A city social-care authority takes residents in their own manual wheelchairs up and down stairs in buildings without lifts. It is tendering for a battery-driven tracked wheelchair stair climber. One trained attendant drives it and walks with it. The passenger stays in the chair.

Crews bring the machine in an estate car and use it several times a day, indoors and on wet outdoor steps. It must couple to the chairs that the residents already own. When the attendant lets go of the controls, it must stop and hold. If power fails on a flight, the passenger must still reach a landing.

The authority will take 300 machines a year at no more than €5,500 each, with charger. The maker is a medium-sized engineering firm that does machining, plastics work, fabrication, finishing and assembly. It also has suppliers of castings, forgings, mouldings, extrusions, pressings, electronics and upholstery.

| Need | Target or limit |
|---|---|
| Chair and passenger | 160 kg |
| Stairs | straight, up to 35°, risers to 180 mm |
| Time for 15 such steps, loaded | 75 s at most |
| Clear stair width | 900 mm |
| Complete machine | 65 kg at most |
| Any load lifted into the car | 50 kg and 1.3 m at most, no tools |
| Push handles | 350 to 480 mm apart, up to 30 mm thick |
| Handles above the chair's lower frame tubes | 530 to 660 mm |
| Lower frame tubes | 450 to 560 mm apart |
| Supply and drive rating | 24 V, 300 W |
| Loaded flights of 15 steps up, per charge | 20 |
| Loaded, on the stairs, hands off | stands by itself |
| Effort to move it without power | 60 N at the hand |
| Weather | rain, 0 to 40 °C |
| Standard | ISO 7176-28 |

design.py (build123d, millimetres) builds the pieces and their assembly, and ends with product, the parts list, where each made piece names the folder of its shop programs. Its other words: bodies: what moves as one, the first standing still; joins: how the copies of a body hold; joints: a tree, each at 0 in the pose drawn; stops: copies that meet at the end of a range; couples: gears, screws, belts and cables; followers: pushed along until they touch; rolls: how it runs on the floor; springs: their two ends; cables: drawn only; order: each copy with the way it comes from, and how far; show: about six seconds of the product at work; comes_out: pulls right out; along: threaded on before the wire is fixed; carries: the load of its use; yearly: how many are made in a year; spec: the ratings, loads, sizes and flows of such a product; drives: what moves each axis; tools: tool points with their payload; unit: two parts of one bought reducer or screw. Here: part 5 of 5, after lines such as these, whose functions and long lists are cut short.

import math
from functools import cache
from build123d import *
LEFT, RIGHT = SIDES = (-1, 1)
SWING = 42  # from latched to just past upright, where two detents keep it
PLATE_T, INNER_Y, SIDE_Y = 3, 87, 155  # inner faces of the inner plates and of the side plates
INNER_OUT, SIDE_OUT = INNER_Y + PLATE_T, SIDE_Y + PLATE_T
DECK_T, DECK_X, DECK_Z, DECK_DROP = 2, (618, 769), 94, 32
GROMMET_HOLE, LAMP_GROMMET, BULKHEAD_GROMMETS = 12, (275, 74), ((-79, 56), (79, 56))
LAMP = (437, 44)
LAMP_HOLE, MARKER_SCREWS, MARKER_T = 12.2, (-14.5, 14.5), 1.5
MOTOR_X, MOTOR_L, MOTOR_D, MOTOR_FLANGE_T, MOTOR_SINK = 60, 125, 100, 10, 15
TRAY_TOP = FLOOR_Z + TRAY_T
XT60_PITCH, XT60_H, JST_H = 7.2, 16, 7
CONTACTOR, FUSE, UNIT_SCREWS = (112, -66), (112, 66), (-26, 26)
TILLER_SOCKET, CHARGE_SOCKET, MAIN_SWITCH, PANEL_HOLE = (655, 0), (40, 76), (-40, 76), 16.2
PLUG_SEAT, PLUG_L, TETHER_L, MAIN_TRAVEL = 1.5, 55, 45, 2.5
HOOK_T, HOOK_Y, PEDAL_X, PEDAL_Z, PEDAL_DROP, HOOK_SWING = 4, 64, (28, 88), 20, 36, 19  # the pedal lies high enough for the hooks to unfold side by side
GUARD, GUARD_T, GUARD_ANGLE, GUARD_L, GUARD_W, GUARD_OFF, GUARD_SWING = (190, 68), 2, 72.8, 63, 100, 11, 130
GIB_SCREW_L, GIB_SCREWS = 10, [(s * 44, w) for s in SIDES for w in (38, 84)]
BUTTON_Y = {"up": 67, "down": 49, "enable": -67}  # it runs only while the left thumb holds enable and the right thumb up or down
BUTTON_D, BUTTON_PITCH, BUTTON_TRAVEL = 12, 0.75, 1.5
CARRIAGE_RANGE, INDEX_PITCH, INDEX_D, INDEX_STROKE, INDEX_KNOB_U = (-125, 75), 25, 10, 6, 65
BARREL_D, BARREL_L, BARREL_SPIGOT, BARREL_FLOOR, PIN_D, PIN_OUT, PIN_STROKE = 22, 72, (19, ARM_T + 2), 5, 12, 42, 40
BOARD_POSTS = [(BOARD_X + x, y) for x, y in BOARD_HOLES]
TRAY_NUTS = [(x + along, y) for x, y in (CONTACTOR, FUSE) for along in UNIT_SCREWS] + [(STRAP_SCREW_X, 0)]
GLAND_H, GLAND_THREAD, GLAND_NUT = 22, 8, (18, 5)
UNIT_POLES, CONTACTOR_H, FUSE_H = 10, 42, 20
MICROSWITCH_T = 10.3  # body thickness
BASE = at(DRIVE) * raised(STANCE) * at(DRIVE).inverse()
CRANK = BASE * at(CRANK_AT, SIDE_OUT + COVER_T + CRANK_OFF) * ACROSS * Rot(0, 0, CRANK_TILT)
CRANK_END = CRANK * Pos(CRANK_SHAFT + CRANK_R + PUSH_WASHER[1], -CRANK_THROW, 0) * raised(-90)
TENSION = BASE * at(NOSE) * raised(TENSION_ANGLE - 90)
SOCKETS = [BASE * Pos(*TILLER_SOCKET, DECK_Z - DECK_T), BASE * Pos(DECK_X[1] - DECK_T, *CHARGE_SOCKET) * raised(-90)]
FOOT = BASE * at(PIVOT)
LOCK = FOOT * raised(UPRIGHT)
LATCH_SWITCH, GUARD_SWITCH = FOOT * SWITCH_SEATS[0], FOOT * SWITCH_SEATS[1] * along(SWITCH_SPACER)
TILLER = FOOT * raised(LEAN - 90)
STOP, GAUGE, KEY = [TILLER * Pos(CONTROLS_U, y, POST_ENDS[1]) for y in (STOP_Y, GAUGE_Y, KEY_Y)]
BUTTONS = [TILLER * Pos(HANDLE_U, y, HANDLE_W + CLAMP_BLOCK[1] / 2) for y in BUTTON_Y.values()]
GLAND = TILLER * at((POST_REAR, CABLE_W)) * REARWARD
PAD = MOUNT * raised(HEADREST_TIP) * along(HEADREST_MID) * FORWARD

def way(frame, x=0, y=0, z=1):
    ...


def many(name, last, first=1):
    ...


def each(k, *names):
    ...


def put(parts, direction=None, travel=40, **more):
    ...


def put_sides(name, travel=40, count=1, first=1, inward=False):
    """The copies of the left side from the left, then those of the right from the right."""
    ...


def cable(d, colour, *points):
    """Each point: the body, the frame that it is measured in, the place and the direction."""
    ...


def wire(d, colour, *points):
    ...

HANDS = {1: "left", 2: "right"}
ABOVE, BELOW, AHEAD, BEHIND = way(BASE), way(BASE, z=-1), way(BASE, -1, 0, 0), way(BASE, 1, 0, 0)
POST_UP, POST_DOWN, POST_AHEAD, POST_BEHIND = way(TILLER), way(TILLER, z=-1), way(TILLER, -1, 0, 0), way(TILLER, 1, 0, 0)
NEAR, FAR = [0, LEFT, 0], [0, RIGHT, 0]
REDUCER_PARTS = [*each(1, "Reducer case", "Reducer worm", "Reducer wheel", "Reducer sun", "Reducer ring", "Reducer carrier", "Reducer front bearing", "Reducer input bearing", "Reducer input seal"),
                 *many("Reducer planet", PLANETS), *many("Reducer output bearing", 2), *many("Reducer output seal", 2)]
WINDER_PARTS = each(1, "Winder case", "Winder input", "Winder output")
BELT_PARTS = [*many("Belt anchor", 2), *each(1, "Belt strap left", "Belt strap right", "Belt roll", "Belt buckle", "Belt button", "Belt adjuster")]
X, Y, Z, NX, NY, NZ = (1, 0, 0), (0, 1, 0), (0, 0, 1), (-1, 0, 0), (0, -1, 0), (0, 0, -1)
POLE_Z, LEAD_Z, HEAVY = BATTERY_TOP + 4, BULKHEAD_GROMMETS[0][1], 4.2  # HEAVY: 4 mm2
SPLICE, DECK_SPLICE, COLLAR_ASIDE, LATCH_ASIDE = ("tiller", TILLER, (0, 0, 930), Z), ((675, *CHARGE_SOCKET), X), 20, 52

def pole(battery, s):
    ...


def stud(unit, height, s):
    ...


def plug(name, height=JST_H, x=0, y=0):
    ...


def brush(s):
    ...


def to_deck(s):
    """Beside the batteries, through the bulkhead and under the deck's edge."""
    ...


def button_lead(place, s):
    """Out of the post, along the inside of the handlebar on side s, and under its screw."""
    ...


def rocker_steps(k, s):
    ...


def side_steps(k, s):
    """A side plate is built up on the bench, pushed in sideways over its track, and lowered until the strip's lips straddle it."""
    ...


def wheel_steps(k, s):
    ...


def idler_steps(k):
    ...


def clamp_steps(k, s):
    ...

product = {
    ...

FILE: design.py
    # Power rail, 24 V, 40 A: the two batteries in series, the fuse and the contactor, to the board's power stage, which is dead at rest.
    # Feed, 24 V, 2 A: from the fuse's stud through a blade fuse on the board and the main switch at the rear. With that off, the tiller's socket is dead.
    # Safe rail: the feed, back through key switch, the stop button's first contact, latch switch and guard switch. It supplies relays, lamps, and 12, 5 and 3.3 V at 30 mA.
    # Open, each of the three switches puts the safe rail's side on 0 V, so that a short across them blows the blade fuse when the key is next turned off.
    # First channel: the safe rail through the enable button feeds the contactor's coil (0.2 A) and the brake (0.6 A); a transistor and a two-core lead each.
    # Second channel: 0 V through the stop button's second contact and the up or the down button pulls a reversing relay. Fallen off, the relays short the motor.
    # Either channel stops the drive without the processor, which reads both and starts only after it has seen both open.
    # Motor (16 A, 32 A peak): relays, PWM transistors, and a shunt with its own amplifier; XT60 plug, 4 mm2. The tilt sensor is on the board.
    # Key, stop button, latch and guard switches, the three buttons and the charge lamp: the eight-core lead and the sealed plug on the deck. Side lamp: a two-core lead.
    # Charger (2 A) and main switch: the five-core lead. The charger's plug bridges its third pin to 0 V, which holds contactor and brake off.
    "cables": [
        wire(HEAVY, "red", (pole(0, -1), NX), ((255, 72, 112), (-1, 0, -1)), ((160, 72, 78), NX), (stud(FUSE, FUSE_H, -1), NZ)),
        wire(HEAVY, "red", (stud(FUSE, FUSE_H, 1), NY), ((116, 25, 44), NY), ((106, -25, 45), NY), ((102, -45, 66), (0, -0.3, 1)), (stud(CONTACTOR, CONTACTOR_H, -1), NY)),
        wire(HEAVY, "red", (stud(CONTACTOR, CONTACTOR_H, 1), X), ((143, -48, 62), (0, 1, -1.5)), ((140, 0, 44), Y), ((150, 44, 62), (0.6, 1, 0.8)), ((195, 58, 74), X), (plug("supply", XT60_H, -XT60_PITCH / 2)[0], NZ)),
        wire(2.8, "red", plug("feed", 10), ((170, 78, 64), NX), (stud(FUSE, FUSE_H, 1), NX)),
        wire(HEAVY, "black", plug("supply", XT60_H, XT60_PITCH / 2), ((290, 40, POLE_Z + 1), X), ((440, 40, POLE_Z + 1), X), (pole(1, 1), Y)),
        wire(HEAVY, "black", (pole(0, 1), X), (pole(1, -1), X)),
        *[wire(HEAVY, colour, plug("motor", XT60_H, y=s * XT60_PITCH / 2), ((244, s * 28, 76), (0, s, 0.4)), ((232, s * 54, 94), (-1, s, 0.6)), ((195, s * 76, 105), NX), brush(s)) for s, colour in zip(SIDES, ("red", "blue"))],
        wire(3.5, "black", plug("brake"), ((190, 55, 68), (1, -0.5, 0.5)), ((MOTOR_X + MOTOR_L + 22, 33, 86), (0, -0.87, 0.5))),
        wire(3.5, "black", plug("contactor"), ((CONTACTOR[0] + 25, CONTACTOR[1], TRAY_TOP + 30), NX)),
        wire(3.5, "black", plug("lamp"), ((250, -62, 72), X), ((LAMP_GROMMET[0], -INNER_Y, LAMP_GROMMET[1]), NY), ((310, -118, 64), X), ((410, -110, 46), X), ((LAMP[0], 24 - SIDE_OUT - MARKER_T, LAMP[1]), NY)),
        wire(5.5, "black", plug("deck", 10), ((235, 79, 78), X), *to_deck(RIGHT), DECK_SPLICE),
        wire(4.5, "black", DECK_SPLICE, ((DECK_X[1] - DECK_T - 12, *CHARGE_SOCKET), X)),
        wire(3.5, "black", DECK_SPLICE, ((700, 0, 76), NY), ((DECK_X[1] - 32, *MAIN_SWITCH), X)),
        wire(5.5, "grey", plug("tiller"), ((245, -76, 63), X), *to_deck(LEFT), ((648, -24, 62), (0.4, 1, 0.3)), ((*TILLER_SOCKET, DECK_Z - DECK_T - 13), Z)),
        cable(5.5, "grey", ("frame", SOCKETS[0], (0, 0, PLUG_SEAT + PLUG_L), Z), ("tiller", TILLER, (68, -22, 102), (0, -1, 0)), ("tiller", TILLER, (76, -45, 77), NZ), ("tiller", TILLER, (74, -20, 52), Y),
              ("tiller", GLAND, (0, 0, GLAND_H), NZ), ("tiller", GLAND, (0, 0, -GLAND_THREAD), NZ), ("tiller", TILLER, (-2, 0, 85), Z), SPLICE),
        *[cable(2.5, "black", SPLICE, ("tiller", TILLER, (8, s * 18, 860), NZ), ("tiller", TILLER, (8, s * 18, 45), NZ), ("tiller", TILLER, (26, s * 26, 18), X), ("tiller", FOOT, (88, s * 60, 10), (1, 0, 0.6)),
                ("tiller", place, (-9, -34, MICROSWITCH_T / 2), (-0.6, 1, 0)), ("tiller", place, (-9, -15, MICROSWITCH_T / 2), Y)) for s, place in ((RIGHT, LATCH_SWITCH), (LEFT, GUARD_SWITCH))],
        *[cable(2.5, "black", SPLICE, ("tiller", place, (0, 0, -depth), Z)) for place, depth in ((STOP, 33), (GAUGE, 24), (KEY, 26))],
        *[button_lead(place, RIGHT if y > 0 else LEFT) for place, y in zip(BUTTONS, BUTTON_Y.values())],
    ],
    "order": [
        put("Tray-1"), put(many("Tray nut", len(TRAY_NUTS)) + many("Standoff", len(BOARD_POSTS)), BELOW), put("Bulkhead-1", ABOVE), *put_sides("Inner plate"), put("Deck-1", ABOVE, 150), put("Spring peg-1", ABOVE),
        put("Stop bar-1", NEAR, 200), put(many("Tension lug", 2), ABOVE, 80), put("Front loop-1", AHEAD), put("Rear loop-1", BEHIND),
        *put_sides("Detent nut", inward=True), *[put(each(k, "Detent body", "Detent ball"), [0, s, 0]) for k, s in zip(HANDS, SIDES)],
        put("Tiller socket-1", BELOW), put("Tiller socket nut-1", ABOVE), put("Socket cap-1", ABOVE), put("Charge socket-1", AHEAD), put("Socket nut-1", BEHIND),
        put(each(1, "Main switch body", "Main switch button"), BEHIND), put("Main switch nut-1", AHEAD),
        put(many("Bulkhead grommet", 2), BEHIND, 20), put("Lamp grommet-1", NEAR, 20),
        {"group": "drive unit", "steps": [
            put(REDUCER_PARTS), put(each(1, "Motor stator", "Motor rotor"), BEHIND), put(many("Motor screw", 4), BEHIND, 140),
            put(each(1, "Brake body", "Brake plate", "Brake disc"), BEHIND, 70), put("Winder plate-1", BEHIND), put(many("Brake screw", 3), BEHIND, 55),
            {"group": "keyed shaft", "steps": [put("Drive shaft-1"), put("Main key-1", ABOVE, 15)]}, put("@keyed shaft", NEAR, 230), *put_sides("Bearing housing", 130),
            *[put(each(k, "Drive bearing inner", "Drive bearing outer"), [0, s, 0], 90) for k, s in zip(HANDS, SIDES)]]},
        put("@drive unit", ABOVE, 160), *put_sides("Housing screw", 80, 4), *put_sides("Drive spacer", 70), put(many("Wheel key", 2), ABOVE, 15),
        *[step for k, s in zip(HANDS, SIDES) for step in wheel_steps(k, s)], *put_sides("Wheel washer"), *put_sides("Wheel screw"),
        *put_sides("Plate stay"), *put_sides("Stay screw", 25, inward=True),
        {"group": "latch unit", "steps": [put("Latch-1"), put("Spring peg-2", BELOW)]}, {"put": ["@latch unit"], "path": [way(BASE, z=12), way(BASE, -75, 0, 120)]},
        *[{"put": [f"Lock collar-{k}"], "path": [[0, -s * COLLAR_ASIDE, 0], way(BASE, z=60)]} for k, s in zip(HANDS, SIDES)],
        put("Pivot shaft-1", NEAR, 260), put(each(1, "Heel axle", "Nose axle"), NEAR, 280), put(many("Tension screw", 2), way(TENSION), 60),
        *[step for k in range(1, 5) for step in idler_steps(k)],
        put(many("Track", 2), in_place="wound"),  # they are endless, and go on sideways over the flanges while they are slack
        *put_sides("Roller", 70),
        *[step for k, s in zip(HANDS, SIDES) for step in side_steps(k, s)], put("Rocker axle-1", NEAR, 350),
        *[{"put": many("Rail screw", first + 3, first), "path": [[0, -26 * s, 0], way(BASE, z=120)]} for first, s in zip((1, 5), SIDES)],
        *put_sides("Stay bolt"), *put_sides("Nose washer"), *[step for first in (1, 3, 5) for step in put_sides("Axle screw", first=first)],
        {"put": ["Controller board-1"], "path": [way(BASE, z=2), way(BASE, 100, 0, 0), way(BASE, z=120)]}, put(many("Board screw", len(BOARD_POSTS)), ABOVE),
        put(WINDER_PARTS, BEHIND, 30), put(many("Winder screw", 2), BEHIND, 50),
        put(each(1, "Contactor", "Fuse holder"), ABOVE, 130), put(many("Tray screw", 4), ABOVE), put(many("Battery pad", 3), ABOVE, 80), *[put(battery, ABOVE, 130) for battery in many("Battery", 2)],
        {"group": "strap", "steps": [put("Battery strap-1"), put("Strap pad-1", BELOW)]}, {"put": ["@strap"], "path": [way(BASE, -4.5, 0, 0), way(BASE, z=20), way(BASE, 3.5, 0, 0), way(BASE, z=110)]}, put("Tray screw-5", ABOVE),
        {"group": "cover", "steps": [put("Cover-1"), put("Hood-1", ABOVE), put("Hood seal-1", AHEAD, 15), put("Hood seal-2", BEHIND, 15), put("Terminal shield-1", BELOW)]}, put("@cover", way(BASE, -0.25, 0, 1), 140), *put_sides("Cover screw", count=3),
        put("Crank cap-1", ABOVE, 20), put(many("Crank clip", 2), FAR, 20),
        {"group": "crank", "steps": [put("Crank-1"), put("Crank socket-1", way(CRANK, -1, 0, 0)), *[put(part, way(CRANK_END), 90) for part in each(1, "Crank washer", "Crank grip")],
                                     put("Crank grip cap-1", way(CRANK_END))]}, put("@crank", FAR, 20),
        *[step for k, s in zip(HANDS, SIDES) for step in rocker_steps(k, s)],
        put("Tiller plug-1", ABOVE),
        {"group": "tiller", "steps": [
            put("Foot-1"), *put_sides("Ear nut", count=2, inward=True), {"group": "socket", "steps": [put("Foot front-1"), put(many("Foot side", 2), POST_BEHIND), put("Foot rear-1", POST_BEHIND)]},
            put("@socket", POST_DOWN, 120), put("Catch pin-1", NEAR, 160), put(each(1, "Latch switch", "Latch switch lever"), NEAR), put(many("Switch screw", 2), FAR, 25), put(many("Switch nut", 2), NEAR, 25),
            put(many("Guard switch screw", 2), NEAR), put(many("Guard switch spacer", 2), FAR), {"put": each(1, "Guard switch", "Guard switch lever"), "path": [[0, 25, 0], way(BASE, -28, 0, 0), way(BASE, z=-90)]}, put(many("Switch nut", 4, 3), FAR, 25),
            {"group": "guard", "steps": [put("Guard-1"), put("Guard bar-1", NEAR, 150)]}, put("@guard", BEHIND), put(many("Guard washer", 2), BEHIND, 25), *put_sides("Guard screw"), *put_sides("Guard nut", 20, inward=True),
            put("Post-1", POST_UP, 130), put("Post gib-1", POST_DOWN, 90), put("Cable gland-1", POST_BEHIND, 25), {"put": ["Gland nut-1"], "path": [way(TILLER, -10, 0, 0), way(TILLER, z=-70)]},
            put("Post backing-1", POST_DOWN, 70), put(many("Post washer", 2), POST_AHEAD), put(many("Post bolt", 2), POST_AHEAD), {"put": many("Post nut", 2), "path": [way(TILLER, 16, 0, 0), way(TILLER, z=-70)]},
            put(many("Gib screw", len(GIB_SCREWS)), POST_BEHIND, 20), put("Rating plate-1", POST_AHEAD),
            {"group": "support", "steps": [put("Support bar-1"), put(many("Support ear", 2), along="Support bar-1"), put(many("Strap tab", 2), POST_UP), *put_sides("Support plug")]},
            put("@support", POST_AHEAD, 200), *put_sides("Ear screw", count=2), put("Stop screw-1", POST_BEHIND),
            {"group": "carriage", "steps": [put("Carriage-1"), put("Crossbar-1", POST_AHEAD), put(many("Liner", 2) + many("Liner", 6, 5), POST_BEHIND, 80), put(many("Carriage tie", 2), POST_BEHIND),
                                            {"put": many("Liner", 4, 3), "path": [way(TILLER, -10, 0, 0), way(TILLER, z=130)]}, *put_sides("Tie screw", count=2),
                                            *put_sides("Carriage trim"), *put_sides("Trim screw"), *[step for k, s in zip(HANDS, SIDES) for step in clamp_steps(k, s)]]},
            put("@carriage", POST_UP, 480), put("Stop screw-2", POST_BEHIND),
            {"group": "index lock", "steps": [put("Lock tie-1"), put("Index spring-1", POST_AHEAD), put("Index pin-1", POST_AHEAD, 70), put("Ball knob-3", POST_BEHIND)]}, put("@index lock", POST_BEHIND),
            put(BELT_PARTS, POST_AHEAD, 150), *put_sides("Belt washer"), *put_sides("Belt screw"),
            put("Handle block-1", POST_BEHIND), put("Handlebar-1", NEAR, 300), put(many("Handle screw", 2), POST_BEHIND, 50), {"put": [*many("Handle nut", 2), "Lead bush-1"], "path": [way(TILLER, -14, 0, 0), way(TILLER, z=60)]},
            *[put(each(k, "Travel button body", "Travel button"), POST_UP) for k, _ in enumerate(BUTTONS, 1)], *[put(each(k, "Grip", "Grip ring", "Grip plug"), [0, s, 0], 130) for k, s in zip(HANDS, SIDES)],
            {"group": "control panel", "steps": [put("Head cap-1"), *put_sides("Cap nut", 20, 2, inward=True), *[put(each(1, *parts), POST_UP) for parts in (("Stop button body", "Stop button head"), ("Charge lamp bezel", "Charge lamp lens"), ("Key switch body", "Key switch key"))],
                                                 put(each(1, "Stop button nut", "Charge lamp nut", "Key switch nut"), POST_DOWN)]},
            put("@control panel", POST_UP, 110), *put_sides("Cap screw", count=2),
            {"group": "headrest", "steps": [put("Headrest backing-1"), put("Headrest foam-1", way(PAD)),
                                            {"group": "sewn cover", "steps": [put("Headrest cover-1"), *put_sides("Headrest side"), put("Zip-1", way(PAD, z=-1))]},
                                            put("@sewn cover", way(PAD), 120), put("Headrest back-1", way(PAD, z=-1)),
                                            put("Headrest mount-1", way(PAD, z=-1)), put(many("Backing screw", 4), way(PAD, z=-1))]},
            put("@headrest", POST_AHEAD), put(many("Mount screw", 2), POST_AHEAD)]},
        put("@tiller", POST_UP, 250, aside={**{f"Lock collar-{k}": [0, -s * COLLAR_ASIDE, 0] for k, s in zip(HANDS, SIDES)}, **{part: way(BASE, LATCH_ASIDE, 0, 0) for part in ("Latch-1", "Spring peg-2")}}),
        put(many("Collar screw", 2), way(LOCK, 1, 0, 0)),
        put("Latch shaft-1", NEAR, 330), put(many("Latch clip", 4), BEHIND, 25), put("Latch spring-1", BEHIND),
    ],
    "show": [
        {"move": {"latch": HOOK_SWING, "index pin": INDEX_STROKE, "left star knob": 360, "right star knob": 360, "left clamp pin": PIN_STROKE, "right clamp pin": PIN_STROKE}, "seconds": 0.6},
        {"move": {"tiller": SWING, "carriage": -4 * INDEX_PITCH, "left clamp": 68, "right clamp": 50}, "seconds": 1.4},
        {"move": {"index pin": 0, "left star knob": 0, "right star knob": 0, "left clamp pin": 0, "right clamp pin": 0}, "seconds": 0.5},
        {"move": {"tiller": 0}, "seconds": 1.2}, {"move": {"latch": 0}, "seconds": 0.3}, {"move": {"guard": GUARD_SWING, "main switch": MAIN_TRAVEL, "key": 90}, "seconds": 0.5},
        {"move": {"enable button": BUTTON_TRAVEL, "up button": BUTTON_TRAVEL}, "seconds": 0.2},
        {"move": {"drive": 375, "roll": 265}, "seconds": 3, "steady": True},
    ],
    "carries": [{"on": ["Support bar-1"], "newtons": 1600}],
    "spec": {"grams": 52000, "volts": 24, "watts": 300,
             "loads": [{"joint": "drive", "newton_metres": 150}, {"joint": "tiller", "newton_metres": 420}, {"on": "Headrest backing-1", "newtons": 200, "way": POST_BEHIND},
                       *[{"on": pin, "newtons": 640, "way": POST_AHEAD} for pin in many("Clamp pin", 2)]]},  # 160 kg on 35 degrees, with the carriage at its lowest
}
